**Kick-off: jumping toy robot on treads**

Our construction-kit buyers want a robot for children from six that hops across the floor by itself. It should look like a small tracked machine with a face. The child builds it, plays with it, takes it apart and builds it again.

Targets:
- **Volume:** 100,000 a year.
- **Cost:** USD 4.50 ex works, without cells or carton.
- **Play:** each hop clears the floor by at least 20 mm and carries the robot forward by at least 20 mm. About one hop a second on fresh cells; still hopping at 1.1 V a cell.
- **Size:** at most 95 mm wide, 115 mm long and 165 mm high, at any moment of the hop.
- **Mass:** at most 180 g with cells.
- **Standing:** doesn't tip on a 15° slope when switched off.
- **Building:** at most 14 pieces in the child's hands, not counting the cells; no tools except a screwdriver for the cells. Pieces that belong on one side must not fit on the other.
- **Power:** AAA alkaline cells (IEC LR03, up to 10.5 mm diameter and 44.5 mm long). You choose how many.
- **Abuse:** children will hold the moving parts still, and turn them by hand both ways. Nothing may break or get dangerously hot. It must also survive falls from a table, 0.75 m onto a hard floor.
- **Use:** indoors, on hard floors, with some dust.
- **Standards:** ISO 8124-1 and IEC 62115. The cells are reached only with a tool, the screw can't get lost, and a cell put in backwards does no harm.

We are a toy moulder. Assembly is done by hand at benches, without alignment jigs, and each extra mould has to be justified.

Please come back with a layout, the drive worked through, and a plain list of what you can't yet prove.

**Design reasoning**

**What a hop costs**

At the limits, 180 g raised 20 mm takes 35 mJ. Friction, lifting the body through its stroke and picking up the legs all take a share, so I plan to store nearly three times that. The drive has at most a second to store it, from cells that may be down to 1.1 V.

**Decisions**

1. **Store the energy, then release it.** A crank with a 50 mm stroke at one turn a second moves the body at 157 mm/s at most. That throws it 1.3 mm. So a motor winds up an elastic slowly and lets go at once. Rubber bands beat steel springs here: they are cheap, have no sharp ends, and a child can hook them on.

2. **The torso slides on two legs.** Two bands a side run from a peg on the torso to a peg at the top of the leg. All four pull 9 N in the crouch and 5.6 N at the end of the stroke, which is 7.3 N × 13.3 mm = 97 mJ. About 110 g of the 150 g slides. Lifting it takes 13 mJ, so it reaches 1.2 m/s. After it has picked up legs and feet, 0.9 m/s is left, or 36 mm of height without friction. I expect some 25 mm.

3. **Lean the legs 20° forward.** The throw then also carries the robot forward, about 35 mm at a 25 mm hop. Running treads would need belts, wheels and a second drive, so the treads are rigid feet. The push needs a floor friction of about 0.3.

4. **Snail cams press the torso down.** Each cam bears on a shelf under the leg's upper peg.
   - Its rising half goes from radius 17.7 to 31 mm. The low half gives half a turn for flight and landing, which a full-turn spiral would not.
   - The shelf is 9.5 mm wide, like the peg above it, so the nose drops clear of both at once.
   - The worst torque comes about 55° before the nose: 8.3 N × (5.4 + 0.2 × 28 + 0.2 × 5 mm) = 0.10 N·m. I design for 0.11.

5. **End the throw on the shells.** A block on each shell runs in the leg's upper slot and meets its end after 13.3 mm. The shelf is then still about 0.8 mm from the cam's low half, so the blow bypasses cams, shaft and gears. The lower slot has over 3 mm left at that point.

6. **Motor along the torso, three cells in front.**
   - The gear case must fit between the legs and has 20.6 mm of inside width. A 130-size motor is 25 mm long plus an 8 mm shaft, so it can't lie across. Upright, its 20.1 mm can fits, and a crown gear turns the drive.
   - The cells lie abreast in a box 36.6 mm wide, ahead of the legs.
   - Two cells won't do for this motor and gearing: the 0.228 N·m stall torque of three fresh cells falls to 0.15, and at 1.1 V a cell to about 0.09, less than the crouch asks.

7. **A crown gear and three spur stages, 227:1.** They are 8:30, 9:43, 12:38 and 10:40, all of module 0.5.
   - On fresh cells the motor stalls at 1.76 mN·m: × 227 × 57 % = 0.228 N·m at the cams. A worm at 30 % would give 0.12, with nothing left for tired cells.
   - Free speed is 18,000 / 227 = 79 rpm, or about 60 under load.
   - The last two stages both add up to 50 teeth, so they share one centre distance. The second gear turns freely on the cam shaft and needs no pin of its own.

8. **A clutch for small hands.** Eight sprung fingers on the shaft's left end sit in notches in the output gear. They should slip at about 0.17 N·m either way, above the crouch and below the fresh stall. Both cams sit beyond the clutch, so slipping never puts them out of step.

9. **Split the torso left and right.** Gear pins and bearings then stand directly in the shells, and no inner gearbox is needed. With a front and rear split, the axles would need a stepped seam or a carrier of their own. This choice serves the cost target.

10. **One mould for both legs, one for both feet.** The leg turns round to serve the other side; the foot has an ankle socket on both faces. The cams can't be shared, since each must turn nose forward. Their keyed stems fit only their own side.

**How the pieces are made**

- *Shells, door, head, legs, feet:* injection-moulded ABS. Torso walls are 2 mm. Shells are pulled sideways, with a slide for the cell bay. Legs are moulded flat, with pegs and slots along the pull.
- *Cams, gears, clutch hub, shaft end:* injection-moulded acetal, for sliding and snapping. Cams are fed at the middle, so the working edge has no gate mark.
- *Cam shaft:* 3.5 mm steel wire, flats formed on a header, nickel plated.
- *Contacts:* stamped from 0.3 mm steel, nickel plated. *Cell springs:* coiled wire. *Board:* FR4.
- *Bought:* motor, slide switch, resettable fuse, capacitor, bands, two 2 × 22 mm pins, five 2 × 8 mm tapping screws, captive M2 door screw and nut.

**Wiring**

Cells, resettable fuse, slide switch and motor are in series, with 100 nF across the motor. The fuse holds 0.5 A and trips by 1 A. The red lead is clipped into the right shell. Only the black lead joins the halves, with a loop that lets them lie open side by side. Leads are soldered; plugs would only add cost.

**At the bench**

1. Press the pinion on the motor and the shaft end on the shaft. Slip on the second gear. Solder switch, fuse, capacitor and leads to the board, and the springs to their contacts.
2. Into the right shell: contact, pins, board, red lead, shaft, crown gear, motor, third gear, output gear.
3. Press on the clutch hub. Flats on the shaft set the phase of both cams, so no jig is needed.
4. Add the nut, push the other end contact into the left shell, solder the black lead, grease, close, drive five screws, push in the bridge contacts.
5. Test current and direction: if the cams turned backward, their steps would butt against the shelves.

**In the child's hands**

Fit the cells and screw the door shut. Hang on the legs, push on the cams, the feet at equal angles and the head, hook on the bands. All but the door should come off again by hand: the feet at about 12 N, the head at 25 N and the cams at 35 N. Whether six-year-olds manage that, and how the snaps wear with rebuilding, has to be tested; if the cams hold too fast, their barbs need a gentler slope.

**Check against the brief**

| Target | Verdict |
|---|---|
| 100,000 a year | Not shown; cavities and cycle times for the 15 moulded shapes, and the bench hours, have to be worked out |
| 20 mm hop | To be tested; estimate 25 mm |
| 20 mm forward | To be tested; a slippery floor shortens it, and if the ABS feet slip they need a material with more grip |
| One hop a second | To be tested; 60 rpm expected, 53 or less with the slower gearing |
| Hops at 1.1 V a cell | Missed with dusty cams: estimated stall 0.133 N·m, in line with 0.228 at 1.5 V and 0.157 at 1.2 V, against 0.15. With clean cams to be tested, against 0.11 |
| 95 × 115 × 165 mm | Met: 86 × 100 × 147 mm with the torso fully up |
| 180 g | To be tested; estimate 150 g |
| 15° slope | To be tested; estimate over 20° |
| 14 pieces, right side only | Met: 13 with the battery door, keyed cams |
| AAA cells | Met: three, 10.7 mm apart for a diameter of up to 10.5; of the 47.6 mm between the poles, a 44.5 mm cell leaves 3.1 for its spring |
| Held or turned by hand | Missed until the motor has a thermal cut-out. The rest to be tested; twisting the two cams against each other, or back against a shelf, bypasses the clutch, so the strength of the shaft's flats and the cams' keys must be calculated first |
| 0.75 m falls | To be tested; a second web braces the head |
| Standards | Missed until the motor has a thermal cut-out, as IEC 62115 also limits heating with the moving parts held still. The rest to be tested; captive screw, recessed plus contacts and polarity signs are in place |
| USD 4.50 | Not costed; pieces, moulds, bench time and the thermal cut-out are still to be priced. Served by shared moulds, no inner gearbox, no plugs, no controller |

**Weak spots**

- Dusty cams may need 0.15 N·m. The robot then stops hopping before 1.1 V a cell. Before release, the gearing must be made slower than 227 × 0.15 / 0.133 = 256:1; how much slower has to be worked out, as 256:1 already brings 60 hops a minute down to about 53. A last stage of 9:41 would fit the present centres, but its 258:1 gives 0.133 × 258 / 227 = 0.151 N·m, which is no margin. Going further takes new centres, or pinions with only 0.4 mm of wall between bore and teeth.
- At 1.2 V a cell or less, a jam can stall the motor instead of slipping the clutch, at a current that need not trip the fuse. The motor's temperature in that state must be measured. No robot may be sold without a thermal cut-out that keeps its motor from getting dangerously hot. The temperature at which it opens, its place on the motor and the path of its leads have to be worked out. The model still has the 227:1 gearing and no thermal cut-out.
- The gear teeth are small, and moulding errors of 0.1 mm in the centres use up about half of their spare overlap. The centres must be measured on the first shells, and the moulds corrected before release.

design.py (build123d, millimetres) builds the pieces and their assembly, and ends with product, the parts list, where each made piece names the folder of its shop programs. Its other words: bodies: what moves as one, the first standing still; joins: how the copies of a body hold; joints: a tree, each at 0 in the pose drawn; holds_by: the pair that keeps a setting, or hand, or load; stops: copies that meet at the end of a range; couples: gears, screws, belts and cables; followers: pushed along until they touch; springs: their two ends; cables: drawn only; order: each copy with the way it comes from, and how far; show: about six seconds of the product at work; yearly: how many are made in a year; spec: the ratings, loads, sizes and flows of such a product; drives: what moves each axis. Part 1 of 2:

FILE: design.py
"""Pogo, a hopping toy robot: two snail cams draw the torso down its legs against rubber bands, and let it fly.

Torso, head and legs are laid out in the leg's frame: x across, y to the back, z up the leg from the ankle.
"""
from functools import cache
from math import acos, asin, cos, degrees, hypot, pi, radians, sin, tan

from build123d import *


DRAFT, PIN_DRAFT = 0.6, 1  # on walls; on bores and posts
WALL, LEAD_IN = 2, 0.4
LEAN = 20  # the legs lean forward by two teeth of the ankle spline

# Feet
TRACK, FOOT_W, FOOT_L = 70, 16, 66.8
HEEL_R, TOE_R = 14.7, 9.5
FOOT_RIM, FOOT_WEB, FOOT_CROWN, FOOT_RIB, FOOT_BLEND = 1.6, 1.6, 1.5, 1.1, 0.7
HEEL_HUB_R = 10.4
TOE_HUB_D, TOE_BORE, TOE_HUB_SUNK = 8.7, 5.3, 1.8
TREADS, TREAD_W, TREAD_DEPTH, TREAD_LAND = 29, 2.2, 0.6, 2.2
SPLINE_TEETH, SPLINE_ROOT, SPLINE_TIP, SPLINE_L = 36, 8, 8.7, 6.8
GRIP = 0.04  # takes the rattle out of the child's snap fits, on the radius
STUD_HOLE_R, STUD_W, STUD_BARB, STUD_DRAFT = 3.2, 3.6, 0.4, 3.2  # the catch that holds a foot on
FOOT_SLOPE = degrees(asin((HEEL_R - TOE_R) / FOOT_L))

# Legs and bands
LEG_X, LEG_T, LEG_L = 17.6, 5.8, 106.4
ANKLE_R, LEG_TOP_R, LEG_RIM = 9.6, 8, 1.4
ANKLE_BORES = (7.7, 7.3, 6.5)  # radii: two from the inner face, one in the stub
LEG_POCKET_OUT, LEG_POCKET_IN, LEG_BLEND, LEG_GROOVE = 1.4, 2.4, 0.7, 0.9
LEG_RIBS_Y, LEG_RIB = (-4, 0, 4), 1.6
SLOT_W, SLOT_RUNS = 10.4, (17, 20)
PEG_Z, PEG_END = 28, 32.6
WHITE_PEG_D, WHITE_PEG_BORE, RED_PEG_D = 10, 7, 9.5
SHELF_W = RED_PEG_D  # as wide as the peg, so that the cam's nose drops clear of both at once
SHELF_T, SHELF_END, SHELF_EDGE = 1.1, 25, 0.3
SLOT_SPARE = 0.3  # the lower slot starts this far below the deepest crouch, the upper one twice as far
BAND_X, BAND_W, BAND_T = 27.3, 1.3, 1.3
ANKLE_SHOULDER = TRACK / 2 - FOOT_W / 2 - LEG_X

# Cams
CAM_Z, CAM_X, CAM_T, CAM_RIM = 70, 20.8, 4.2, 1.8
CAM_HEEL, CAM_LOW, CAM_HIGH = 16.9, 17.7, 31  # radii: under the step, where the rise begins, at the nose
CAM_NOSE, CAM_STEP = 1, 4.8
STEM_R, STEM_FLAT, STEM_SIDE, STEM_L, STEM_CORE_R = 3.5, -0.9, 2.4, 8.4, 1.1
TONGUE_W, TONGUE_T, TONGUE_Z, TONGUE_BARB, TONGUE_CATCH, TONGUE_HOOK = 3.6, 1.25, -3.2, 0.7, -4.85, 80
HEARTS, HEART_AT, HEART_SPREAD, HEART_RIM = 5, 11, 2.7, 1
WAFFLE_DEPTH, WAFFLE_RISE, WAFFLE_PITCH = 0.6, 0.25, 1.6
CAM_CHAMFER = 0.4
LIFT = CAM_HIGH - CAM_LOW
CAM_LOBE = (CAM_HIGH + CAM_LOW) / 2
SLOT_FEET = (PEG_Z - SLOT_SPARE, CAM_Z - 2 * SLOT_SPARE)

# Gear case
CASE_X, CASE_BOTTOM, CASE_TOP = 12.3, 16.4, 92
CHIN_Y, BROW_Y = -18.8, -15.2
CASE_BACK, CHEST_Z = 19.5, (65, 75)  # the back, and where the front steps from chin to brow
CASE_CORNER, CASE_EDGE, CASE_BLEND = 3.1, 2.7, 1
ROOM_X, ROOM_FRONT = CASE_X - WALL, -11.4
PAD_X = 14.4  # the faces on which the legs slide
SCREW_Y, SCREW_Z = 8.4, (20.3, 52.6, 87)
REAR_SCREW_Y, REAR_SCREW_Z = 13.6, (SCREW_Z[0], 65)
SCREWS = [(-SCREW_Y, z) for z in SCREW_Z] + [(REAR_SCREW_Y, z) for z in REAR_SCREW_Z]
BOSS_R, POST_R, POST_END, SCREW_SEAT, POST_DRAFT = 3.2, 2.4, 10.9, 12.2, 0.8
SCREW_D, SCREW_L, SCREW_HOLE, SCREW_WELL = 2, 8, 2.3, 4.3
PILOT_D, POST_BORE, POST_TIP_R = 1.7, 2.5, 2.2
RAIL_W, BACK_RAIL_Y = 1.5, 7.4
STOP_W, STOP_END, STOP_FOOT = SLOT_W - 0.2, 20.2, CAM_Z + 4  # the block that runs in a leg's upper slot
STOP_TOP = SLOT_FEET[1] + SLOT_RUNS[1] + SLOT_W / 2 - LIFT
PRONG_X, PRONG_T, PRONG_Y, PRONG_END = 5.3, 2.3, (-3.5, 5.5), 5.3
PLINTH_X, PLINTH_H = 7.2, 0.6
SPIGOT_H, SPIGOT_WALL = 12, 1.6
LATCH_X, LATCH_Y, LATCH_L, LATCH_BARB = 3.5, (3.6, 5.3), 9.7, 0.65  # the blade that holds the head on

# Battery box and door
BOX_X, BOX_FRONT, BOX_BACK, BOX_BOTTOM, BOX_TOP = 18.3, -26, -11.6, 22.2, 86.2
BOX_CORNER, BOX_EDGE = 6.7, 6.4
SEAM_Y, SEAM_Z, SEAM_R, SEAM_GAP = -18, 28.6, 5, 0.15
DOOR_SCREW_Z, WELL_W, WELL_FLOOR = 82.8, 5, -21.3
NUT_Y, NUT_AF, NUT_T = -16.6, 4, 1.6  # ISO 4032 M2
DOOR_THREAD_L, DOOR_WAIST, DOOR_EYE, DOOR_EYE_L = 3.5, 1.5, 1.7, 1  # the captive screw, and the door's eye that keeps it
TAB_W, TAB_BACK, TAB_HOOK, RIB_T = 3.7, -22.45, 1.5, 1.1
CELL_D, CELL_L, CELL_PITCH, CELL_Y = 10.3, 44.3, 10.7, -18.5  # IEC LR03 (AAA)
BAY_FLOOR, BAY_BOTTOM, BAY_TOP, BAY_LIP, END_WALL = -13.2, 28.7, 77.6, -22.2, 1.4
GUIDE_T, GUIDE_X, GUIDE_SLOT = 1.1, 14.1, 0.4
CONTACT_T, CONTACT_H, BARB, BARB_BITE, SLIT_END = 0.3, 8.6, 0.4, 0.2, 0.4
DIMPLE_D, DIMPLE_H = 1.6, 0.7  # lies 0.4 below the guides' lips: the plus pole of IEC LR03 (0.8 high) reaches it, a reversed cell doesn't
SIGN_L, SIGN_W, SIGN_DEPTH, SIGN_AT = 5, 1.2, 0.3, 8  # plus and minus signs in the bay's floor, as IEC 62115 asks
TAG_X, TAG_W, TAG_L, TAG_HOLE = 8.6, 2.2, 4.6, 1
SPRING_D, SPRING_WIRE, SPRING_COILS, SPRING_FREE = 4, 0.4, 3, 6.2
SPRING_L = BAY_TOP - BAY_BOTTOM - 2 * CONTACT_T - DIMPLE_H - CELL_L

# Head
NECK_X, NECK_Y, NECK_TOP, NECK_R = 11.1, (-5, 7.6), 109.4, 3
NECK_BASE = CASE_TOP + PLINTH_H
SPIGOT_X, SPIGOT_Y = NECK_X - 2.4, (NECK_Y[0] + 2.4, LATCH_Y[0] - 1.2)
EYE_Z, EYE_Y = 119.8, -38
BIG_CAN = dict(x=-12.4, r=10.1, back=-9, ribs=(-24.15, -22.05), grooves=[-34.6, *(-31.6 + 1.25 * k for k in range(6)), *(-18 + 1.1 * k for k in range(5)), -11.6])
SMALL_CAN = dict(x=9.6, r=7.2, back=-15.4, ribs=(-24.15, -22.3, -19.9, -18.4), grooves=[-35.2, *(-33.6 + 0.9 * k for k in range(10)), -17.7])
CAN_WALL, CAN_LIP, CAN_REAR_LIP, CAN_END, CAN_SKIRT = 1.7, 1, 0.6, 1.5, 2.3
EYE_WALL = 2.1
STRAP_Y, STRAP_T, BRIDGE_H, BRIDGE_BLEND = (-24, -18.8), 0.6, 5, 3
STALK_T, STALK_FOOT, STALK_EDGE = 2.4, 101.4, 0.9
BRACE_X, BRACE_FOOT = -6.6, 106
LATCH_Z = NECK_BASE + LATCH_L
NECK_PARTING = NECK_TOP - 1
STALK_PARTING = [(NECK_Y[0] - 0.3, NECK_PARTING), (-7.8, EYE_Z)]

# Gearing, 227:1
MODULE, PRESSURE, SHIFT = 0.5, 20, 0.4
PINION_TEETH, CROWN_TEETH = 8, 30
STAGES = [(9, 43), (12, 38), (10, 40)]
SMALL_TOOTH, LARGE_TOOTH = (0.95, 1.45, 0.02), (1.15, 1.35, 0.11)  # addendum and dedendum in modules, and the tooth's share of the backlash
MESH_SET = 0.08  # the upper pin stands this much nearer, as the load takes up all plays the other way; the contact ratio is then 1.3
LOWER_CENTRES = MODULE * sum(STAGES[0]) / 2  # at full distance, as the bands press the cam shaft toward the crown pin
UPPER_CENTRES = MODULE * sum(STAGES[1]) / 2 - MESH_SET
TO_CROWN, TO_THIRD = -81, 56  # where the pins lie from the cam shaft, in degrees up from the back
CROWN_AT, THIRD_AT = ((r * cos(radians(a)), CAM_Z + r * sin(radians(a))) for r, a in ((LOWER_CENTRES, TO_CROWN), (UPPER_CENTRES, TO_THIRD)))
PIN_D, PIN_L, PIN_BOSS_R, PIN_BOSS_X, GEAR_HUB_R = 2, 22, 2.2, 7.35, 1.9
END_PLAY, RUN_PLAY = 0.2, 0.1
BORE_PLAY, SEAT_PLAY, SEAT_RUN = 0.08, 0.03, 0.4  # on the diameter: gears on steel, the pins in the left shell; the length of the crown pin's slot there
PRESS, PIN_PRESS = 0.08, 0.02  # on the diameter: steel in acetal, steel in ABS
SHAFT_D, SHAFT_L, SHAFT_POINT, SHAFT_FLAT = 3.5, 26.8, 0.3, 1
JOURNAL_D, COLLAR_D, COLLAR_X, COLLAR_T = 10, 12.5, 7, 1.2
CAM_WEB, GATE_ROOM = CAM_X + CAM_T - WALL, 0.5  # the stem seats on its socket's floor, and the cam's web stands clear of the mouth
SOCKET_MOUTH, SOCKET_FLOOR, SOCKET_CATCH = CAM_WEB - GATE_ROOM, CAM_WEB - STEM_L - END_PLAY, CAM_X + TONGUE_CATCH + 0.1
PINION_L, PINION_AT = 5, 1.8
CLUTCH_R, CLUTCH_X, CLUTCH_HUB_R = 7.4, 0.4, 3.2
FINGERS, FINGER_X, FINGER_R, FINGER_T, FINGER_SLIT, FINGER_CONE = 8, (0.7, 8.3), 7.25, (0.95, 1.05), 1.3, 3
CLUTCH_NOTCHES, CLUTCH_BITE, CLUTCH_FLANK, NOSE_L = 16, 0.45, 50, 1.6
CLUTCH_BACK = 9.7
CROWN_R, CROWN_T, CROWN_FACE, CROWN_DEPTH = 8.5, 1.2, -2.8, 1.1
CROWN_X, SECOND_X, THIRD_X, OUTPUT_X = (0.05 - PIN_BOSS_X, 4.6), (RUN_PLAY - COLLAR_X, -4.4), (-3.9, -1.7), (-1.1, 6)
SECOND_WEB, THIRD_WEB, THIRD_END = (4.2, 8.4), (2.7, 7.2), 6.3

# Motor 130, switch, board and leads
MOTOR_Y, MOTOR_Z = CROWN_AT[0], 46.8
MOTOR_D, MOTOR_FLATS, MOTOR_L, MOTOR_CAP = 20.1, 15.1, 25, 5
MOTOR_BOSS, MOTOR_BOSS_H, MOTOR_SHAFT, MOTOR_SHAFT_L, MOTOR_TAG_X, MOTOR_TAG_L = 6.1, 1.6, 2, 8, 6.6, 3
CRADLE_Z, CRADLE_T, CRADLE_X, CRADLE_FRONT, MOTOR_STOP_Y, MOTOR_REST_Y = (33, 42), 1.3, 1.5, -7.2, -3.5, 5.8
SWITCH_Y, SWITCH_L, SWITCH_W, SWITCH_H, SWITCH_PITCH = -14.6, 11.6, 4, 5, 2.5
LEVER_L, LEVER_X, LEVER_Y, LEVER_TRAVEL = 5, 3, 2.2, 2.5
BOARD_L, BOARD_Y, BOARD_T, BOARD_Z = 21.8, (-16.6, -7.9), 1, 23.5
BOARD_LIP, FUNNEL_X, FUNNEL_Y, FUNNEL_FLARE = 1.2, 8.8, (-14.2, -11.2), 0.6
BOARD_PAD_Y, BOARD_PAD_X = -9.9, {"battery plus": -8.2, "motor minus": -3.2, "battery minus": 1.8, "motor plus": 6.8}
SWITCH_HOLE, LEAD_HOLE, LEAD_D = 0.9, 0.7, 1
LEAD_RIB_Y, LEAD_RIB_Z, CLIP_X, CLIP_GAP = (-10.2, -9), (62, 74), 7.5, 0.9


def polar(r, angle):
    return (r * cos(radians(angle)), r * sin(radians(angle)))


def taper(length, angle=DRAFT):
    return length * tan(radians(angle))


def drafted(outline, plane, start, end, angle):
    """An outline drawn out from start to end along the plane's normal; it shrinks by the draft angle on the way."""
    with BuildPart() as prism:
        for solid in extrude(outline, abs(end - start), dir=(0, 0, 1), mode=Mode.PRIVATE).solids():
            add(solid.draft(solid.faces().filter_by(Axis.Z, reverse=True), Plane.XY, angle) if angle else solid)
        if end < start:
            mirror(about=Plane.XY, mode=Mode.REPLACE)
    return plane.offset(start) * prism.part


def along_x(outline, start, end, angle=DRAFT):
    return drafted(outline, Plane.YZ, start, end, angle)


def along_y(outline, start, end, angle=DRAFT):
    return drafted(outline, Plane.XZ, -start, -end, angle)


def along_z(outline, start, end, angle=DRAFT):
    return drafted(outline, Plane.XY, start, end, angle)


def disc(r, *centres):
    with BuildSketch() as outline:
        with Locations(*(centres or [(0, 0)])):
            Circle(r)
    return outline.sketch


def plate(u0, u1, v0, v1, r=0):
    with BuildSketch() as outline:
        with Locations(((u0 + u1) / 2, (v0 + v1) / 2)):
            Rectangle(abs(u1 - u0), abs(v1 - v0))
        if r:
            fillet(outline.vertices(), r)
    return outline.sketch


def hexagon(across_flats):
    with BuildSketch() as outline:
        RegularPolygon(across_flats / 2, 6, major_radius=False)
    return outline.sketch


def figure(*corners, r=0):
    with BuildSketch() as outline:
        Polygon(*corners, align=None)
        if r:
            fillet(outline.vertices(), r)
    return outline.sketch


def pear(r0, r1, length, turn=0):
    """Two circles and their tangents; the second lies length up from the first, turned by turn."""
    a = degrees(asin((r0 - r1) / length))
    (x0, y0), (x1, y1) = polar(r0, a), polar(r1, a)
    with BuildSketch() as outline:
        with BuildLine():
            ThreePointArc((-x0, y0), (0, -r0), (x0, y0))
            Line((x0, y0), (x1, length + y1))
            ThreePointArc((x1, length + y1), (0, length + r1), (-x1, length + y1))
            Line((-x1, length + y1), (-x0, y0))
        make_face()
    return outline.sketch.rotate(Axis.Z, turn)


def spline(root, tip, turn=0):
    step = 360 / SPLINE_TEETH
    tooth = [(root, -0.38), (tip, -0.12), (tip, 0.12), (root, 0.38)]
    return figure(*[polar(r, turn + (k + at) * step) for k in range(SPLINE_TEETH) for r, at in tooth])


def key_outline(less=0):
    """The key by which a cam is driven. Its second flat faces the back on both sides, so a cam goes into its own side only."""
    with BuildSketch() as outline:
        Circle(STEM_R - less)
        add(plate(-2 * STEM_R, STEM_SIDE - less, STEM_FLAT + less, 2 * STEM_R), mode=Mode.INTERSECT)
    return outline.sketch


def lead_in(r, centre, mouth, way):
    """The chamfer at the mouth of a bore along x; way points into the bore."""
    return along_x(disc(r + LEAD_IN, centre), mouth, mouth + way * 2 * LEAD_IN, 45)


def blend(r, size, centre, floor):
    """The hollow round at the root of a peg that stands toward +x."""
    with BuildPart() as root:
        with BuildSketch():
            add(plate(floor - 0.1, floor + size, 0, r + size))
            add(disc(size, (floor + size, r + size)), mode=Mode.SUBTRACT)
        revolve(axis=Axis.X)
    return Pos(0, *centre) * root.part


def end_edges(part, axis, which=-1):
    return part.faces().filter_by(axis).sort_by(axis)[which].edges()


# ---------------------------------------------------------------- feet and legs

def tread_places():
    """Point and outward direction of each tread groove, evenly spaced round the foot from under the toe."""
    run = FOOT_L * cos(radians(FOOT_SLOPE))
    toe_arc, heel_arc = TOE_R * radians(180 - 2 * FOOT_SLOPE), HEEL_R * radians(180 + 2 * FOOT_SLOPE)
    under, over, toe = 270 - FOOT_SLOPE, 90 + FOOT_SLOPE, Vector(-FOOT_L, 0)
    for k in range(TREADS):
        s = k * (2 * run + toe_arc + heel_arc) / TREADS
        if s <= toe_arc:
            angle = under - degrees(s / TOE_R)
            point = toe + polar(TOE_R, angle)
        elif (s := s - toe_arc) <= run:
            angle, point = over, toe + polar(TOE_R, over) + polar(s, over - 90)
        elif (s := s - run) <= heel_arc:
            angle = over - degrees(s / HEEL_R)
            point = Vector(polar(HEEL_R, angle))
        else:
            angle, point = under, Vector(polar(HEEL_R, under)) + polar(s - heel_arc, under - 90)
        yield Vector(0, point.X, point.Y), Vector(0, *polar(1, angle))


@cache
def make_foot():
    """A rigid foot in the shape of a snowmobile track, the same on both faces. Origin: the heel's centre."""
    face, web, toe = FOOT_W / 2, FOOT_WEB / 2, (-FOOT_L, 0)
    with BuildSketch() as panel:
        add(pear(HEEL_R - FOOT_RIM, TOE_R - FOOT_RIM, FOOT_L, 90))
        add(disc(HEEL_R + 0.2) + disc(TOE_R + 0.2, toe), mode=Mode.SUBTRACT)
        fillet(panel.vertices(), 1)
    with BuildPart() as foot:
        add(along_x(pear(HEEL_R, TOE_R, FOOT_L, 90), 0, face, FOOT_CROWN))
        for pocket in (panel.sketch, disc(HEEL_R - FOOT_RIM), disc(TOE_R - FOOT_RIM, toe)):
            hollow = along_x(pocket, face, web, 1)
            add(hollow.fillet(FOOT_BLEND, end_edges(hollow, Axis.X, 0)), mode=Mode.SUBTRACT)
        add(along_x(disc(HEEL_HUB_R + 0.1), web, face))
        fillet([e for f in foot.faces().filter_by(Axis.X).group_by(Axis.X)[-1] for e in f.edges()], 0.4)
        toe_hub = along_x(disc(TOE_HUB_D / 2, toe), web, face - TOE_HUB_SUNK, PIN_DRAFT)
        add(toe_hub.fillet(0.4, end_edges(toe_hub, Axis.X)))
        for centre, hub, ring in (((0, 0), HEEL_HUB_R, HEEL_R), (toe, TOE_HUB_D / 2, TOE_R)):
            rib = plate(hub - 0.5, ring - 1.1, -FOOT_RIB / 2, FOOT_RIB / 2)
            for angle in range(45, 360, 90):
                add(along_x(Pos(centre) * rib.rotate(Axis.Z, angle), web, face - 4))
        add(along_x(disc(TOE_BORE / 2, toe), face, web, PIN_DRAFT), mode=Mode.SUBTRACT)
        # Socket for the leg's spline, with a hole in its floor for the catch
        add(along_x(spline(SPLINE_ROOT + 0.1, SPLINE_TIP, -FOOT_SLOPE), face, web), mode=Mode.SUBTRACT)
        with Locations(Plane.YZ.offset(face)):
            Cone(SPLINE_ROOT - 0.1, SPLINE_TIP + 0.1, 0.6, align=(Align.CENTER, Align.CENTER, Align.MAX), mode=Mode.SUBTRACT)
        add(along_x(disc(STUD_HOLE_R), 0, web, 0), mode=Mode.SUBTRACT)
        # Tread grooves run in from the edge
        groove = Pos((TREAD_LAND + TREAD_W) / 2, 0) * pear(TREAD_W / 2, TREAD_W / 2 + 0.15, face, -90)
        lean = radians(FOOT_CROWN)
        floors = [Plane(point - out * TREAD_DEPTH, Vector(cos(lean), 0, 0) - out * sin(lean), out * cos(lean) + Vector(sin(lean), 0, 0)) for point, out in tread_places()]
        add([drafted(groove, floor, 0, 1, 0) for floor in floors], mode=Mode.SUBTRACT)
        mirror(about=Plane.YZ)
    return foot.part


def slots(grow=0):
    """The two guide slots of a leg: for the white peg, and for the cam shaft with the stop block."""
    with BuildSketch() as outline:
        for z, run in zip(SLOT_FEET, SLOT_RUNS):
            with Locations((0, z + run / 2)):
                SlotCenterToCenter(run, SLOT_W + 2 * grow, rotation=90)
    return outline.sketch


STUD_CATCH = TRACK / 2 + FOOT_WEB / 2 - LEG_X  # the far face of the foot's web


def stud():
    """The turned shape of the ankle's catch: it goes in on 40 degrees and lets go on 55, at about 12 N."""
    root, neck, barb = ANKLE_SHOULDER - WALL, STUD_HOLE_R - RUN_PLAY, STUD_HOLE_R + STUD_BARB
    with BuildPart() as body:
        revolve(figure((root, 0), (STUD_CATCH + 1.3, 0), (STUD_CATCH + 1.3, neck - 0.15), (STUD_CATCH + 0.5, barb), (STUD_CATCH + 0.35, barb),
                       (STUD_CATCH, neck), (root, neck - taper(STUD_CATCH - root, STUD_DRAFT))), Axis.X)
    return body.part


def stud_windows():
    """The room behind both barbs, open to the ankle's bore."""
    return along_x(plate(-STUD_W / 2 - 0.5, STUD_W / 2 + 0.5, -STUD_HOLE_R - 1.6, STUD_HOLE_R + 1.6), ANKLE_SHOULDER - WALL, STUD_CATCH + 0.35, STUD_DRAFT) - stud()


@cache
def make_leg():
    """A slotted I-beam with the band peg and the cam's shelf on top. Origin: the ankle, in the middle of the beam."""
    half, top = LEG_T / 2, (0, LEG_L)
    shoulder, peg_end, shelf = ANKLE_SHOULDER, PEG_END - LEG_X, CAM_Z + CAM_HIGH
    with BuildSketch() as pockets:
        add(pear(ANKLE_R - LEG_RIM, LEG_TOP_R - LEG_RIM, LEG_L))
        add(disc(ANKLE_R - 0.1), mode=Mode.SUBTRACT)
        for slot, run in zip(slots().faces().sort_by(Axis.Y), SLOT_RUNS):
            with Locations(slot.center()):
                Rectangle(3 * ANKLE_R, run, mode=Mode.SUBTRACT)
        add(slots(LEG_RIM), mode=Mode.SUBTRACT)
    corner = LEG_BLEND + 0.1
    panels = [Face(f.outer_wire().offset_2d(-corner, Kind.INTERSECTION).offset_2d(corner)) for f in pockets.faces()]
    with BuildPart() as leg:
        for way in (1, -1):
            side = along_x(pear(ANKLE_R, LEG_TOP_R, LEG_L), 0, way * half, 1)
            add(side.fillet(0.5, end_edges(side, Axis.X, -1 if way > 0 else 0)))
        for way, depth in ((1, LEG_POCKET_OUT), (-1, LEG_POCKET_IN)):
            for panel in panels:
                pocket = along_x(panel - disc(RED_PEG_D / 2, top) if way > 0 else panel, way * half, way * (half - depth), 0)
                add(pocket.fillet(LEG_BLEND, end_edges(pocket, Axis.X, 0 if way > 0 else -1)), mode=Mode.SUBTRACT)
        add([along_x(plate(y - LEG_RIB / 2, y + LEG_RIB / 2, 0, CAM_Z), 0, 0.1 - half, PIN_DRAFT) for y in LEG_RIBS_Y])
        add([along_x(slots(0.03), way * half, 0) for way in (1, -1)], mode=Mode.SUBTRACT)
        # A groove on each side of the lower slot sets off its rim
        y, reach = SLOT_W / 2 + LEG_RIM, SLOT_W / 2 - 1
        grooves = [plate(way * (y + 0.05), way * (y + 0.05 + LEG_GROOVE), SLOT_FEET[0] - reach, SLOT_FEET[0] + SLOT_RUNS[0] + reach) for way in (1, -1)]
        add([along_x(groove, half, half - LEG_BLEND, 15) for groove in grooves], mode=Mode.SUBTRACT)
        # Band peg, and the shelf under it that rides on the cam
        peg = along_x(disc(RED_PEG_D / 2, top), half, peg_end)
        add(peg.fillet(0.5, end_edges(peg, Axis.X)))
        add(blend(RED_PEG_D / 2 - 0.02, LEG_POCKET_OUT, top, half - LEG_POCKET_OUT))
        edge = SHELF_W / 2
        ledge = figure((-edge, shelf), (edge, shelf), (edge, shelf + SHELF_T), (0, shelf + 2.2 * SHELF_T), (-edge, shelf + SHELF_T), r=SHELF_EDGE)
        add(along_x(ledge, 0, SHELF_END - LEG_X))
        add(along_x(disc(RED_PEG_D / 2 - 1.7, top), -half, peg_end - 1.7, PIN_DRAFT), mode=Mode.SUBTRACT)
        # Ankle boss
        add(along_x(disc(ANKLE_R - 0.6), 0, shoulder))
        add(along_x(spline(SPLINE_ROOT, SPLINE_TIP + GRIP / 2), shoulder, shoulder + SPLINE_L))
        for r, start, end in zip(ANKLE_BORES, (-half, -half, shoulder + SPLINE_L), (0.8, shoulder - WALL, shoulder)):
            add(along_x(disc(r), start, end, PIN_DRAFT), mode=Mode.SUBTRACT)
        # Two barbed prongs inside the stub snap through the foot's web
        add(stud() & along_x(plate(-STUD_W / 2, STUD_W / 2, -ANKLE_R, ANKLE_R), shoulder, STUD_CATCH + WALL, PIN_DRAFT))
        add(along_x(plate(-STUD_W, STUD_W, -1.8, 1.8), STUD_CATCH + WALL, shoulder, STUD_DRAFT), mode=Mode.SUBTRACT)
        add(stud_windows(), mode=Mode.SUBTRACT)
    return leg.part


# The pegs' radii under the bands
BAND_LOW = WHITE_PEG_D / 2 - taper(BAND_X + BAND_W - CASE_X)
BAND_HIGH = RED_PEG_D / 2 - taper(BAND_X + BAND_W - LEG_X - LEG_T / 2)


@cache
def make_band():
    """A rubber band as it is stretched over both pegs. Origin: its seat under the white peg."""
    with BuildPart() as band:
        with BuildSketch(Plane.YZ), Locations((0, BAND_LOW)):
            add(pear(BAND_LOW + BAND_T, BAND_HIGH + BAND_T, LEG_L - PEG_Z))
            add(pear(BAND_LOW, BAND_HIGH, LEG_L - PEG_Z), mode=Mode.SUBTRACT)
        extrude(amount=BAND_W / 2, both=True)
        fillet([e for f in band.faces().filter_by(Axis.X) for e in f.outer_wire().edges()], 0.35)
    return band.part


# ---------------------------------------------------------------- cams

def cam_step():
    """The hollow under the nose."""
    chin = CAM_HIGH - 2 * CAM_NOSE
    return Edge.make_three_point_arc((0, chin), (-CAM_STEP, (chin + CAM_HEEL) / 2), (0, CAM_HEEL))


def cam_outline():
    """A low half that passes under the shelf without touching it, a rising half, and a hollow step under the nose."""
    step = cam_step()
    with BuildSketch() as outline:
        with BuildLine():
            ThreePointArc(step @ 1, ((CAM_HEEL + CAM_LOW) / 2, (CAM_HEEL - CAM_LOW) / 2), (0, -CAM_LOW))
            ThreePointArc((0, -CAM_LOW), (-CAM_LOBE, LIFT / 2), (0, CAM_HIGH))
            ThreePointArc((0, CAM_HIGH), (CAM_NOSE, CAM_HIGH - CAM_NOSE), step @ 0)
            add(step)
        make_face()
        fillet(outline.vertices().sort_by(Axis.Y)[1:3], 2)
    return outline.sketch


def heart(grow=0):
    """One leaf of the waffle iron; it points to the cam's centre."""
    half_angle = radians(180 / HEARTS)
    tip = (HEART_RIM / 2 - grow) / sin(half_angle)
    run = (HEART_AT - tip) * cos(half_angle) + HEART_SPREAD * sin(half_angle)
    u, v = tip + run * cos(half_angle), run * sin(half_angle)
    r = hypot(u - HEART_AT, v - HEART_SPREAD)
    notch = HEART_AT + (r * r - HEART_SPREAD ** 2) ** 0.5
    with BuildSketch() as outline:
        with BuildLine():
            for way in (1, -1):
                Line((tip, 0), (u, way * v))
                ThreePointArc((u, way * v), (HEART_AT + r, way * HEART_SPREAD), (notch, 0))
        make_face()
    return outline.sketch


def cam(side):
    """Origin: on the shaft, in the face that lies on the leg."""
    floor, turns = CAM_T - WAFFLE_DEPTH, [180 + 360 * k / HEARTS for k in range(HEARTS)]
    leaf = heart().face()
    grid = [(WAFFLE_PITCH * (i + 0.6), WAFFLE_PITCH * j / 2) for i in range(10) for j in range(-8, 9) if j % 2 == i % 2]
    studs = [p for p in grid if leaf.is_inside(p) and leaf.outer_wire().distance_to(p) > 0.72]
    stud = figure((0.7, 0), (0, 0.7), (-0.7, 0), (0, -0.7))
    with BuildSketch() as flower:
        with PolarLocations(0, HEARTS, 180):
            add(heart(HEART_RIM))
    with BuildSketch() as hollow:  # the back is cored out inside its rim
        add(disc(CAM_LOBE - CAM_RIM, (0, LIFT / 2)) & plate(-2 * CAM_HIGH, 0, -CAM_HIGH, CAM_HIGH))
        add(disc((CAM_HEEL + CAM_LOW) / 2 - CAM_RIM + 0.1, (0, (CAM_HEEL - CAM_LOW) / 2)))
        add(disc(cam_step().radius + CAM_RIM + 0.2, cam_step().arc_center), mode=Mode.SUBTRACT)
        fillet(hollow.vertices().sort_by(Axis.Y)[-1], 0.8)
    with BuildPart() as snail:
        add(along_x(cam_outline(), 0, CAM_T, PIN_DRAFT))
        fillet(end_edges(snail.part, Axis.X), 0.8)
        chamfer(end_edges(snail.part, Axis.X, 0), CAM_CHAMFER)
        add(along_x(hollow.sketch, 0, CAM_T - WALL, 0), mode=Mode.SUBTRACT)
        add(along_x(flower.sketch, CAM_T, CAM_T + WAFFLE_RISE, 0))
        add([along_x(heart().rotate(Axis.Z, turn), floor, CAM_T + 1, 0) for turn in turns], mode=Mode.SUBTRACT)
        pyramid = along_x(stud, floor, CAM_T - 0.05, 30)
        add([Rot(turn, 0, 0) * Pos(0, *p) * pyramid for turn in turns for p in studs])
        # The keyed stem, and the tongue whose barb goes in at about 15 N and lets go at about 35 N
        web, end, barb = CAM_T - WALL, CAM_T - WALL - STEM_L, TONGUE_Z - TONGUE_BARB
        stem = along_x(key_outline(), web, end - END_PLAY, PIN_DRAFT)
        add(stem.chamfer(0.4, None, end_edges(stem, Axis.X, 0)))
        add(along_x(disc(STEM_CORE_R, ((STEM_SIDE - STEM_R) / 4, (STEM_R + STEM_FLAT) / 2)), end - END_PLAY, web, PIN_DRAFT), mode=Mode.SUBTRACT)
        profile = figure((web, 0), (web, barb - 0.05), (0, barb - 0.05), (0, TONGUE_Z), (TONGUE_CATCH, TONGUE_Z), (TONGUE_CATCH - taper(TONGUE_BARB, 90 - TONGUE_HOOK), barb),
                         (end + 0.9, barb), (end, TONGUE_Z + 0.15), (end, 0))
        add(along_y(profile, -TONGUE_W, TONGUE_W, 0) & along_x(plate(-TONGUE_W / 2, TONGUE_W / 2, barb - 1, TONGUE_Z + TONGUE_T), web, end, PIN_DRAFT))
        if side < 0:
            mirror(about=Plane.YZ, mode=Mode.REPLACE)
    return snail.part


@cache
def make_left_cam():
    return cam(1)


@cache
def make_right_cam():
    return cam(-1)


# ---------------------------------------------------------------- head

def can_body(can):
    """A ribbed tin can with rolled rims and the strap round it."""
    r, back, lip, rim = can["r"], can["back"], can["r"] + CAN_LIP, can["r"] + CAN_REAR_LIP
    strap = [(r, STRAP_Y[0] - 0.1), (r + STRAP_T, STRAP_Y[0]), (r + STRAP_T, STRAP_Y[1]), (r, STRAP_Y[1] + 0.1)]
    grooves = [p for y in can["grooves"] for p in ((r, y - 0.25), (r - 0.25, y), (r, y + 0.25))]
    with BuildPart() as body:
        with BuildSketch():
            with BuildLine():
                front, rear = (r, EYE_Y + CAN_END), (r, back - CAN_END)
                Polyline((rim - 0.6, back), (0, back + 0.5), (0, EYE_Y), (lip - 0.6, EYE_Y))
                ThreePointArc((lip - 0.6, EYE_Y), (lip, EYE_Y + 0.6), (lip - 0.5, EYE_Y + 1.2))
                Polyline((lip - 0.5, EYE_Y + 1.2), front, *sorted(strap + grooves, key=lambda p: p[1]), rear, (rim - 0.4, back - 1.2))
                ThreePointArc((rim - 0.4, back - 1.2), (rim, back - 0.6), (rim - 0.6, back))
            make_face()
        revolve(axis=Axis.Y)
    return Pos(can["x"], 0, EYE_Z) * body.part.rotate(Axis.Y, -90)


def can_hollows():
    """The cans are cored from below, between their ends and the ribs under the strap."""
    hollows = []
    for can in (BIG_CAN, SMALL_CAN):
        x, r, out = can["x"], can["r"] - CAN_WALL, 1 if can["x"] > 0 else -1
        low, eave, far = EYE_Z - 13, EYE_Z + CAN_SKIRT, x + out * (r + 5)
        with BuildSketch() as arch:
            add(disc(r, (x, EYE_Z)))
            add(figure((out * 0.1, low), (far, low), (far, EYE_Z - CAN_SKIRT), (x + out * (r + 0.1), EYE_Z - CAN_SKIRT), (x + out * (r - 0.05), EYE_Z), (x, eave), (out * 0.1, eave)))
        faces = [EYE_Y + EYE_WALL, *can["ribs"], can["back"] - CAN_END - 0.1]
        for y0, y1 in zip(faces[::2], faces[1::2]):
            hollows.append(along_y(arch.sketch, y0 - 1, y1 + 1, 0) & along_z(plate(-30, 30, y0 - 0.2, y1 + 0.2), low, EYE_Z + r + 1))
        if can is BIG_CAN:  # the brace runs on inside
            hollows[-1] -= along_z(plate(BRACE_X - 1, BRACE_X + 1, -30, 0), EYE_Z + r + 1, EYE_Z - 5)
    return hollows


def neck_room():
    return along_z(plate(-NECK_X + WALL, NECK_X - WALL, NECK_Y[0] + WALL, NECK_Y[1] - WALL, NECK_R - WALL), NECK_BASE, NECK_TOP - WALL)


def latch_window():
    """In the back of the neck"""
    return along_y(plate(-LATCH_X - 0.4, LATCH_X + 0.4, LATCH_Z, LATCH_Z + 3), NECK_Y[1] - WALL - 0.2, NECK_Y[1] + 20, 0)


@cache
def make_head():
    """Two tin cans for eyes, strapped together, on a stalk and a hollow neck."""
    neck = plate(-NECK_X, NECK_X, *NECK_Y, NECK_R)
    stalk = figure((NECK_Y[0] + 0.5, STALK_FOOT), (NECK_Y[0] + 0.5, NECK_TOP - 0.5), (NECK_Y[1] - 1, NECK_TOP - 0.5), (NECK_Y[1] - 1, NECK_TOP + 0.4),
                   (BIG_CAN["back"], EYE_Z + 3), (STRAP_Y[0] + 0.5, EYE_Z + 3), (STRAP_Y[0] + 0.5, EYE_Z - 2.3))
    brace = figure((NECK_Y[0] + 0.5, BRACE_FOOT), (NECK_Y[0] + 0.5, NECK_TOP - 0.5), (3, NECK_TOP - 0.5), (3, NECK_TOP + 0.4),
                   (BIG_CAN["back"] - 0.3, EYE_Z + 1.5), (BIG_CAN["back"] - 0.3, EYE_Z - 8))
    slab = plate(-STALK_T / 2, STALK_T / 2, -30, 30)
    (y0, z0), (y1, z1) = STALK_PARTING
    behind = along_x(figure((y0, z0), (20, z0), (20, z1), (y1, z1)), -5, 5, 0)
    spread = STALK_T / 2 + taper(z1 - z0)
    with BuildSketch() as saddle:
        add([disc(can["r"] + STRAP_T - 0.05, (can["x"], EYE_Z)) for can in (BIG_CAN, SMALL_CAN)])
        add(plate(BIG_CAN["x"], SMALL_CAN["x"], EYE_Z - 1, EYE_Z + BRIDGE_H))
        fillet(saddle.vertices().filter_by_position(Axis.Y, EYE_Z + BRIDGE_H - 0.1, EYE_Z + BRIDGE_H + 0.1), BRIDGE_BLEND)
    with BuildPart() as head:
        add([can_body(BIG_CAN), can_body(SMALL_CAN)])
        bridge = plate(BIG_CAN["x"] + 6, SMALL_CAN["x"] - 3.5, STRAP_Y[0] + 0.05, STRAP_Y[1] - 0.05)
        add([along_z(bridge, EYE_Z, EYE_Z + 2 * BRIDGE_H) & along_y(saddle.sketch, *STRAP_Y, 0), along_z(bridge, EYE_Z, EYE_Z - 3)])
        add(can_hollows(), mode=Mode.SUBTRACT)
        add(along_z(neck, NECK_PARTING, NECK_BASE))
        crown = along_z(neck, NECK_PARTING, NECK_TOP)
        add(crown.fillet(0.9, end_edges(crown, Axis.Z)))
        web = along_z(slab, EYE_Z, STALK_FOOT - 1) + along_z(slab, EYE_Z, EYE_Z + 4) + (along_z(plate(-spread, spread, -30, 30), z0, z1) & behind)
        fin = web & along_x(stalk, -5, 5, 0)
        keel = fin.faces().filter_by(lambda f: f.normal_at().Y < -0.5 and f.normal_at().Z < -0.5)[0]
        add(fin.fillet(STALK_EDGE, keel.edges().sort_by(SortBy.LENGTH)[-2:]))
        add(Pos(BRACE_X, 0, 0) * (web & along_x(brace, -5, 5, 0)))  # a second web takes knocks from the side
        for can in (BIG_CAN, SMALL_CAN):  # ties from the rear rims to the stalk
            tie = plate(0, can["x"] * 0.4, can["back"] - 1.2, can["back"] - 0.1)
            add([along_z(tie, EYE_Z, EYE_Z + 3), along_z(tie, EYE_Z, EYE_Z - 3)])
        add(neck_room(), mode=Mode.SUBTRACT)
        # Ribs that grip the torso's spigot
        middle, root = sum(SPIGOT_Y) / 2, NECK_TOP - 1
        bite = GRIP + taper(root - NECK_BASE - SPIGOT_H + 1)
        ribs = [plate(way * (SPIGOT_X - bite), way * (NECK_X - 1), middle + y - 0.7, middle + y + 0.7) for way in (1, -1) for y in (-1.3, 1.3)]
        ribs += [plate(x - 0.7, x + 0.7, y, wall) for x in (-LATCH_X - 2, LATCH_X + 2) for y, wall in ((SPIGOT_Y[0] + bite, NECK_Y[0] + 1), (SPIGOT_Y[1] - bite, NECK_Y[1] - 1))]
        add([along_z(rib, root, NECK_BASE + 1) for rib in ribs])
        add(latch_window(), mode=Mode.SUBTRACT)
    return head.part


# ---------------------------------------------------------------- torso

def box_half(inset=0, angle=DRAFT):
    """The battery box from the middle outward."""
    half = along_x(plate(BOX_FRONT + inset, BOX_BACK - inset, BOX_BOTTOM + inset, BOX_TOP - inset, BOX_CORNER - inset), 0, BOX_X - inset, angle)
    return half.fillet(BOX_EDGE - inset, end_edges(half, Axis.X))


def door_room(gap=0):
    """All that lies in front of the door's seam."""
    with BuildSketch() as outline:
        add(plate(BOX_FRONT - 20, SEAM_Y, SEAM_Z + gap, BOX_TOP + 40))
        fillet(outline.vertices().group_by(Axis.X)[-1].sort_by(Axis.Y)[0], SEAM_R)
    return along_x(outline.sketch, -BOX_X - 40, BOX_X + 40, 0)


def polarity_signs():
    """Beside each pole; the outer cells have their plus on top, the middle one below."""
    ends = (BAY_BOTTOM + SIGN_AT, BAY_TOP - SIGN_AT)
    with BuildSketch() as signs:
        with Locations(*[(x, z) for x in (0, CELL_PITCH) for z in ends]):
            Rectangle(SIGN_L, SIGN_W)
        with Locations((0, ends[0]), (CELL_PITCH, ends[1])):
            Rectangle(SIGN_W, SIGN_L)
    return along_y(signs.sketch, BAY_FLOOR - 0.2, BAY_FLOOR + SIGN_DEPTH, 0)


def bay_rooms(side):
    """The cell bay with its signs, the pocket beside the door's nut and the slit for a contact's tag, all open to the front."""
    depth = 14
    grow = taper(depth)
    bay = along_y(plate(-BOX_X, BOX_X - WALL + grow, BAY_BOTTOM - grow, BAY_TOP + grow), BAY_FLOOR - depth, BAY_FLOOR)
    bay = bay.fillet(BOX_EDGE - WALL, end_edges(bay, Axis.Y).sort_by(Axis.X)[-1:])
    with BuildSketch() as corner:
        add(plate(5, 14.6, BAY_TOP + END_WALL + 0.1, BOX_TOP - WALL - 0.4))
        fillet(corner.vertices().group_by(Axis.X)[-1].sort_by(Axis.Y)[-1], 4)
    pocket = along_y(corner.sketch, SEAM_Y, BAY_FLOOR - 1.2)
    z = BAY_BOTTOM + 0.55 if side > 0 else BAY_TOP - 0.55
    slit = along_y(plate(TAG_X - 1.4, TAG_X + 1.4, z - 0.55, z + 0.55), BAY_FLOOR - 0.2, ROOM_FRONT + 0.3, 0)
    return [bay, pocket, slit, *polarity_signs().solids()]


def contact_guide(x, z, way, both):
    """A rib on an end wall, under whose lips the contacts slide. way points to the cells."""
    stem, lip = GUIDE_T / 2, GUIDE_T / 2 + 0.85
    right = [(stem, -0.5), (stem, GUIDE_SLOT), (lip, GUIDE_SLOT), (lip, GUIDE_SLOT + 1.05)] if both else [(stem, -0.5), (stem, GUIDE_SLOT + 1.05)]
    left = [(-lip, GUIDE_SLOT + 1.05), (-lip, GUIDE_SLOT), (-stem, GUIDE_SLOT), (-stem, -0.5)]
    return along_y(figure(*[(x + u, z + way * v) for u, v in right + left]), BAY_FLOOR + 0.3, BAY_LIP + 0.1, 0.5)


def motor_seat():
    """The can's section, flared where it enters the cradle."""
    flat, flare = MOTOR_FLATS / 2, CRADLE_X + 2 * LEAD_IN
    edge = [(11, flat - 0.03), (flare, flat + 0.08), (CRADLE_X - 0.1, flat + 0.08 + LEAD_IN)]
    with BuildSketch() as outline:
        Circle(MOTOR_D / 2 + 0.05)
        add(figure(*edge, *[(x, -y) for x, y in reversed(edge)]), mode=Mode.INTERSECT)
    return Pos(0, MOTOR_Y, 0) * along_z(outline.sketch, MOTOR_Z - MOTOR_L, MOTOR_Z, 0)


def stop_block():
    """It guides a leg by its upper slot, and meets the slot's end 0.8 before the shelf would meet the cam: the throw's blow stays off cams, shaft and gears."""
    with BuildSketch() as outline:
        add(disc(STOP_W / 2, (0, STOP_TOP - STOP_W / 2)) + plate(-STOP_W / 2, STOP_W / 2, STOP_FOOT, STOP_TOP - STOP_W / 2))
        add(plate(-STOP_W, STOP_W, CAM_Z, STOP_FOOT) + disc(JOURNAL_D / 2 + 0.4, (0, CAM_Z)), mode=Mode.SUBTRACT)
    with BuildSketch() as core:
        with Locations((0, STOP_TOP - 3)):
            SlotOverall(4.8, 2.4)
    with BuildPart() as block:
        add(along_x(outline.sketch, CASE_X, STOP_END))
        chamfer(end_edges(block.part, Axis.X), 0.3)
        add(along_x(core.sketch, STOP_END, CASE_X, PIN_DRAFT), mode=Mode.SUBTRACT)
    return block.part


def pin_slot(width):
    """The crown pin's seat in the left shell is drawn out toward the other pin, so that both go in however the shells shrink."""
    with BuildSketch() as outline:
        with Locations(CROWN_AT):
            SlotCenterToCenter(SEAT_RUN, width, rotation=Vector(1, 0).get_angle(Vector(THIRD_AT) - CROWN_AT))
    return outline.sketch


def meeting_edges(part, one, other):
    """The edges of part along which two of its bodies meet."""
    return [e for e in part.edges() if all(body.shell().distance_to(e @ 0.5) < 1e-4 for body in (one, other)) and abs((e @ 0.5).X) > 1e-3]


@cache
def torso_outside():
    """Gear case, battery box and the upper screw boss, blended into each other."""
    case = figure((CHIN_Y, CASE_BOTTOM), (CASE_BACK, CASE_BOTTOM), (CASE_BACK, CASE_TOP), (BROW_Y, CASE_TOP), (BROW_Y, CHEST_Z[1]), (CHIN_Y, CHEST_Z[0]), r=CASE_CORNER)
    with BuildPart() as half:
        add(along_x(case, 0, CASE_X))
        fillet(end_edges(half.part, Axis.X), CASE_EDGE)
        for body in (box_half(), along_x(disc(BOSS_R, SCREWS[2]), ROOM_X - 1, PAD_X)):
            before = half.part
            add(body)
            fillet(meeting_edges(half.part, before, body), CASE_BLEND)
    return half.part

def shell(side):
    """One half of the torso, drawn for +x. The right half carries the screw posts, the left half the screws."""
    back, floor, ceiling = CASE_BACK - WALL, CASE_BOTTOM + WALL, CASE_TOP - WALL
    shaft, peg = (0, CAM_Z), (0, PEG_Z)
    with BuildPart() as half:
        # Outside, with the neck's spigot
        add(torso_outside())
        add(along_x(plate(NECK_Y[0] + 0.2, NECK_Y[1] - 0.2, CASE_TOP - 1, NECK_BASE), 0, PLINTH_X))
        spigot = along_x(plate(*SPIGOT_Y, CASE_TOP - 1, NECK_BASE + SPIGOT_H, 0.8), 0, SPIGOT_X)
        add(spigot.chamfer(0.5, None, end_edges(spigot, Axis.X)))
        # Latch blade: the head comes off on its 60 degree ramp at about 25 N
        (front, rear), tip = LATCH_Y, LATCH_Y[1] + LATCH_BARB
        latch = figure((front, CASE_TOP), (rear, CASE_TOP), (rear, LATCH_Z), (tip, LATCH_Z + taper(LATCH_BARB, 30)), (tip, LATCH_Z + 0.8), (rear - 0.3, LATCH_Z + 2.6), (front, LATCH_Z + 2.6))
        add(along_x(latch, 0, LATCH_X))
        # Screw bosses, rails and the bearing boss, on which the leg slides
        add(along_x(disc(BOSS_R, *SCREWS[:2], *SCREWS[3:]), ROOM_X - 1, PAD_X))
        add(along_x(plate(-SCREW_Y - RAIL_W / 2, -SCREW_Y + RAIL_W / 2, *SCREW_Z[:2]), ROOM_X, PAD_X))
        add(along_x(plate(BOX_BACK - 1.5, -SCREW_Y, SCREW_Z[1] - 1.8, SCREW_Z[1] + 1.8), ROOM_X, PAD_X - 0.3))
        add(along_x(plate(BACK_RAIL_Y - RAIL_W / 2, BACK_RAIL_Y + RAIL_W / 2, SCREW_Z[0], SCREW_Z[2]), ROOM_X, PAD_X))
        add(along_x(disc(JOURNAL_D / 2 + WALL, shaft), ROOM_X, PAD_X))
        add(stop_block())
        # White band peg
        tube = along_x(disc(WHITE_PEG_D / 2, peg), CASE_X, PEG_END)
        add(tube.fillet(0.5, end_edges(tube, Axis.X)))
        add(along_x(disc(WHITE_PEG_BORE / 2, peg), PEG_END, CASE_X, PIN_DRAFT), mode=Mode.SUBTRACT)
        # Ribbed prong under the torso
        y0, y1 = PRONG_Y
        blade = figure((y0, CASE_BOTTOM + 1), (y0, PRONG_END + 2), (y0 + 1.5, PRONG_END), (y1 - 1.5, PRONG_END), (y1, PRONG_END + 2), (y1, CASE_BOTTOM + 1), r=0.6)
        add(along_x(blade, PRONG_X, PRONG_X + PRONG_T))
        add(along_x(plate((y0 + y1) / 2 - 1, (y0 + y1) / 2 + 1, PRONG_END + 0.3, CASE_BOTTOM + 1, 0.6), PRONG_X + PRONG_T, PRONG_X + 2 * PRONG_T))
        add(along_x(plate(y0 + 0.05, y1 - 0.05, CASE_BOTTOM - 0.3, CASE_BOTTOM + 1), PRONG_X, 0))

        # Inside: gear room, switch room, the box's lower end and the spigot
        sill, lintel = BAY_BOTTOM - END_WALL, BAY_TOP + END_WALL + 0.4
        with BuildSketch() as room:
            add(figure((CHIN_Y + WALL, floor), (back, floor), (back, ceiling), (BROW_Y + WALL, ceiling), (BROW_Y + WALL, lintel), (ROOM_FRONT, lintel), (ROOM_FRONT, sill), (CHIN_Y + WALL, sill), r=0.6))
            add([disc(MODULE * wheel / 2 + 1, centre) for (_, wheel), centre in zip(STAGES, (shaft, THIRD_AT))])
        add(along_x(room.sketch, 0, ROOM_X), mode=Mode.SUBTRACT)
        cellar = along_x(plate(BOX_FRONT, BOX_BACK, BOX_BOTTOM, sill - 0.05), 0, BOX_X)
        tab_slot = along_x(plate(BOX_FRONT, BAY_LIP, BOX_BOTTOM, BAY_BOTTOM + 1), 0, (CELL_PITCH + TAB_W) / 2 + 0.5)
        add(box_half(WALL) & (cellar + tab_slot), mode=Mode.SUBTRACT)
        add(along_x(plate(SPIGOT_Y[0] + SPIGOT_WALL, SPIGOT_Y[1] - SPIGOT_WALL, ceiling - 1, NECK_BASE + SPIGOT_H - SPIGOT_WALL, 0.5), 0, SPIGOT_X - SPIGOT_WALL), mode=Mode.SUBTRACT)

        # Cell bay with its end wall, dividers and contact guides
        add(door_room(), mode=Mode.SUBTRACT)
        add(along_y(plate(-1, GUIDE_X + GUIDE_T, BAY_TOP - 0.2, BAY_TOP + END_WALL), SEAM_Y, BAY_LIP) & along_x(plate(-30, 0, 0, 100), 0, BOX_X, 0))
        add(bay_rooms(side), mode=Mode.SUBTRACT)
        for z, way in ((BAY_BOTTOM, 1), (BAY_TOP, -1)):
            add(contact_guide(GUIDE_X + GUIDE_T / 2, z, way, False))
            if way == side:
                add(contact_guide(CELL_PITCH / 2, z, way, True))
            else:  # the bridge's slit straddles this rib, so that its barbs don't part the shells
                add(along_y(plate((CELL_PITCH - GUIDE_T) / 2, (CELL_PITCH + GUIDE_T) / 2, z - way * 0.5, z + way), BAY_FLOOR + 0.3, CELL_Y + SLIT_END + 0.2, 0.5))
        add(along_y(plate((CELL_PITCH - RIB_T) / 2, (CELL_PITCH + RIB_T) / 2, BAY_BOTTOM + 7, BAY_TOP - 7), BAY_FLOOR, BAY_FLOOR - 2.8))
        # Pocket for the door's nut, ISO 4032 M2, and room for the screw
        add(along_y(Pos(0, DOOR_SCREW_Z) * hexagon(NUT_AF + 0.1), NUT_Y - 0.05, NUT_Y + NUT_T + 0.15, 0), mode=Mode.SUBTRACT)
        add(along_x(plate(NUT_Y - 0.35, NUT_Y + NUT_T + 0.45, DOOR_SCREW_Z - NUT_AF / 2, DOOR_SCREW_Z + NUT_AF / 2), 0, LEAD_IN, 45), mode=Mode.SUBTRACT)
        add(along_y(disc(SCREW_HOLE / 2, (0, DOOR_SCREW_Z)), SEAM_Y, ROOM_FRONT, 0), mode=Mode.SUBTRACT)

        # Motor cradle; a clip in front of each rib grips the battery's lead
        for z in CRADLE_Z:
            add(along_x(plate(CRADLE_FRONT, back + 0.5, z - CRADLE_T / 2, z + CRADLE_T / 2), ROOM_X, CRADLE_X) - motor_seat())
            add(along_x(plate(ROOM_FRONT - 0.5, CRADLE_FRONT - CLIP_GAP, z - CRADLE_T / 2, z + CRADLE_T / 2), ROOM_X, CLIP_X))
        # The rib on the motor's face; on the left it also fences the black lead's loop off from the gears
        rib = along_x(plate(ROOM_FRONT - 0.5 if side > 0 else MOTOR_STOP_Y, back + 0.5, MOTOR_Z + 0.05, MOTOR_Z + 0.05 + CRADLE_T), ROOM_X, CRADLE_X)
        add(rib - along_z(disc(MOTOR_BOSS / 2 + 0.05, (0, MOTOR_Y)), MOTOR_Z, MOTOR_Z + 3, 0))
        add(along_x(plate(MOTOR_REST_Y, MOTOR_REST_Y + CRADLE_T, floor - 0.5, MOTOR_Z - MOTOR_L - END_PLAY), ROOM_X, CRADLE_X))
        # Bearing of the cam shaft
        thrust = (CLUTCH_BACK if side > 0 else COLLAR_X + COLLAR_T) + END_PLAY
        add(along_x(disc(JOURNAL_D / 2 + WALL, shaft), ROOM_X, thrust))
        add([along_x(disc(JOURNAL_D / 2 + RUN_PLAY, shaft), thrust, PAD_X), lead_in(JOURNAL_D / 2 + RUN_PLAY, shaft, thrust, 1)], mode=Mode.SUBTRACT)
        # The gear pins are pressed into the right shell down to the floor. The left slips over them, with a slot for the lightly loaded one
        for centre, end in ((CROWN_AT, CROWN_X[1]), (THIRD_AT, THIRD_END)):
            mouth, seat, bottom = (end + END_PLAY, PIN_D + SEAT_PLAY, PIN_L / 2 + END_PLAY) if side > 0 else (PIN_BOSS_X, PIN_D - PIN_PRESS, PIN_L / 2)
            add(along_x(disc(PIN_BOSS_R, centre), ROOM_X, mouth, PIN_DRAFT))
            add([along_x(disc(seat / 2, centre), mouth, bottom, 0), lead_in(seat / 2, centre, mouth, 1)], mode=Mode.SUBTRACT)
            if side > 0 and centre == CROWN_AT:
                add(along_x(pin_slot(seat), mouth, bottom, 0), mode=Mode.SUBTRACT)
        if side < 0:  # half a boss reaches past the second gear to the third's hub
            shield = ring(PIN_D / 2 + LEAD_IN, PIN_BOSS_R + 0.3) & plate(0, PIN_BOSS_R + 1, -PIN_BOSS_R - 1, PIN_BOSS_R + 1)
            add(along_x(Pos(THIRD_AT) * shield.rotate(Axis.Z, TO_THIRD), ROOM_X, END_PLAY - THIRD_X[0]))
        # The board runs in a rail of the right shell, and a funnel in the left finds its free end. Opening for the switch's lever
        front, rear, under, over = BOARD_Y[0] - 0.1, BOARD_Y[1] + 0.1, BOARD_Z - 0.1, BOARD_Z + BOARD_T + 0.1
        if side > 0:
            funnel = figure((FUNNEL_X, under - FUNNEL_FLARE), (ROOM_X, under), (ROOM_X, over), (FUNNEL_X, over + FUNNEL_FLARE))
            add(along_x(plate(*FUNNEL_Y, under - BOARD_LIP - LEAD_IN, over + BOARD_LIP + LEAD_IN), ROOM_X, FUNNEL_X) - along_y(funnel, front, rear, 0))
        else:
            add(along_x(plate(rear - 0.7, rear + BOARD_LIP, under - BOARD_LIP - LEAD_IN, over + BOARD_LIP), ROOM_X, 0))
        add(along_x(plate(front, rear, under, over), 0, BOARD_L / 2 + 0.15, 0), mode=Mode.SUBTRACT)
        add(along_x(plate(SWITCH_Y - LEVER_Y / 2 - 0.4, SWITCH_Y + LEVER_Y / 2 + 0.4, CASE_BOTTOM - 1, floor + 0.5), 0, (LEVER_X + LEVER_TRAVEL + 1) / 2), mode=Mode.SUBTRACT)

        # Screw holes and posts, and the lip that lines up the backs
        lip = (back - 0.1, back + 0.9, SCREW_Z[0] + 5, SCREW_Z[2])
        if side > 0:
            add(along_x(disc(POST_TIP_R + 0.08, *SCREWS), 0, POST_END, POST_DRAFT), mode=Mode.SUBTRACT)
            add(along_x(disc(SCREW_HOLE / 2, *SCREWS), POST_END, SCREW_SEAT, 0), mode=Mode.SUBTRACT)
            add(along_x(disc(SCREW_WELL / 2, *SCREWS), PAD_X, SCREW_SEAT), mode=Mode.SUBTRACT)
            add(along_x(plate(lip[0] - 1, lip[1] + 0.1, lip[2] - 0.2, lip[3] + 0.2), 0, 1.4, 0), mode=Mode.SUBTRACT)
        else:
            # The red lead lies in a channel under the second gear, and in a clip behind the middle post
            clip = POST_R - SCREW_Y + CLIP_GAP
            add([along_x(rib, ROOM_X, CLIP_X) for rib in (plate(*LEAD_RIB_Y, *LEAD_RIB_Z), plate(clip, clip + CRADLE_T, SCREW_Z[1] - 1, SCREW_Z[1] + 1))])
            add(along_x(disc(POST_R, *SCREWS), ROOM_X, 0, POST_DRAFT))
            for y, z in SCREWS:
                tip = along_x(disc(POST_TIP_R, (y, z)), 0, -POST_END, POST_DRAFT)
                add(tip.chamfer(LEAD_IN, None, end_edges(tip, Axis.X, 0)))
                if z > SCREW_Z[0]:  # the lowest posts grow from the floor; webs tie the others to the nearest wall
                    web = (y - 0.8, y + 0.8, z, ceiling + 0.5) if z == SCREW_Z[2] else (y, back + 0.5 if y > 0 else ROOM_FRONT - 0.5, z - 1.2, z + 1.2)
                    add(along_x(plate(*web), ROOM_X, 0))
            add(along_x(disc(PILOT_D / 2, *SCREWS), -POST_END, 0, POST_DRAFT), mode=Mode.SUBTRACT)
            add(along_x(disc(POST_BORE / 2, *SCREWS), PAD_X, 0, POST_DRAFT), mode=Mode.SUBTRACT)
            add(along_x(plate(lip[0] + 0.1, *lip[1:]), 0, -1.2, 0))
            mirror(about=Plane.YZ, mode=Mode.REPLACE)
    return half.part


@cache
def make_left_shell():
    return shell(1)


@cache
def make_right_shell():
    return shell(-1)


def door_tabs():
    """They drop behind the front wall of the box."""
    front, root, edge, tip, top = BOX_FRONT + WALL + 0.2, BOX_FRONT + 1, SEAM_Z + SEAM_GAP, SEAM_Z - TAB_HOOK, SEAM_Z + 2 * TAB_HOOK
    tab = figure((TAB_BACK, top), (TAB_BACK, tip), (front + 0.4, tip), (front, SEAM_Z - 0.3), (front, edge), (root, edge), (root, top))
    return [along_x(tab, x - TAB_W / 2, x + TAB_W / 2, 0) for x in (-CELL_PITCH / 2, CELL_PITCH / 2)]
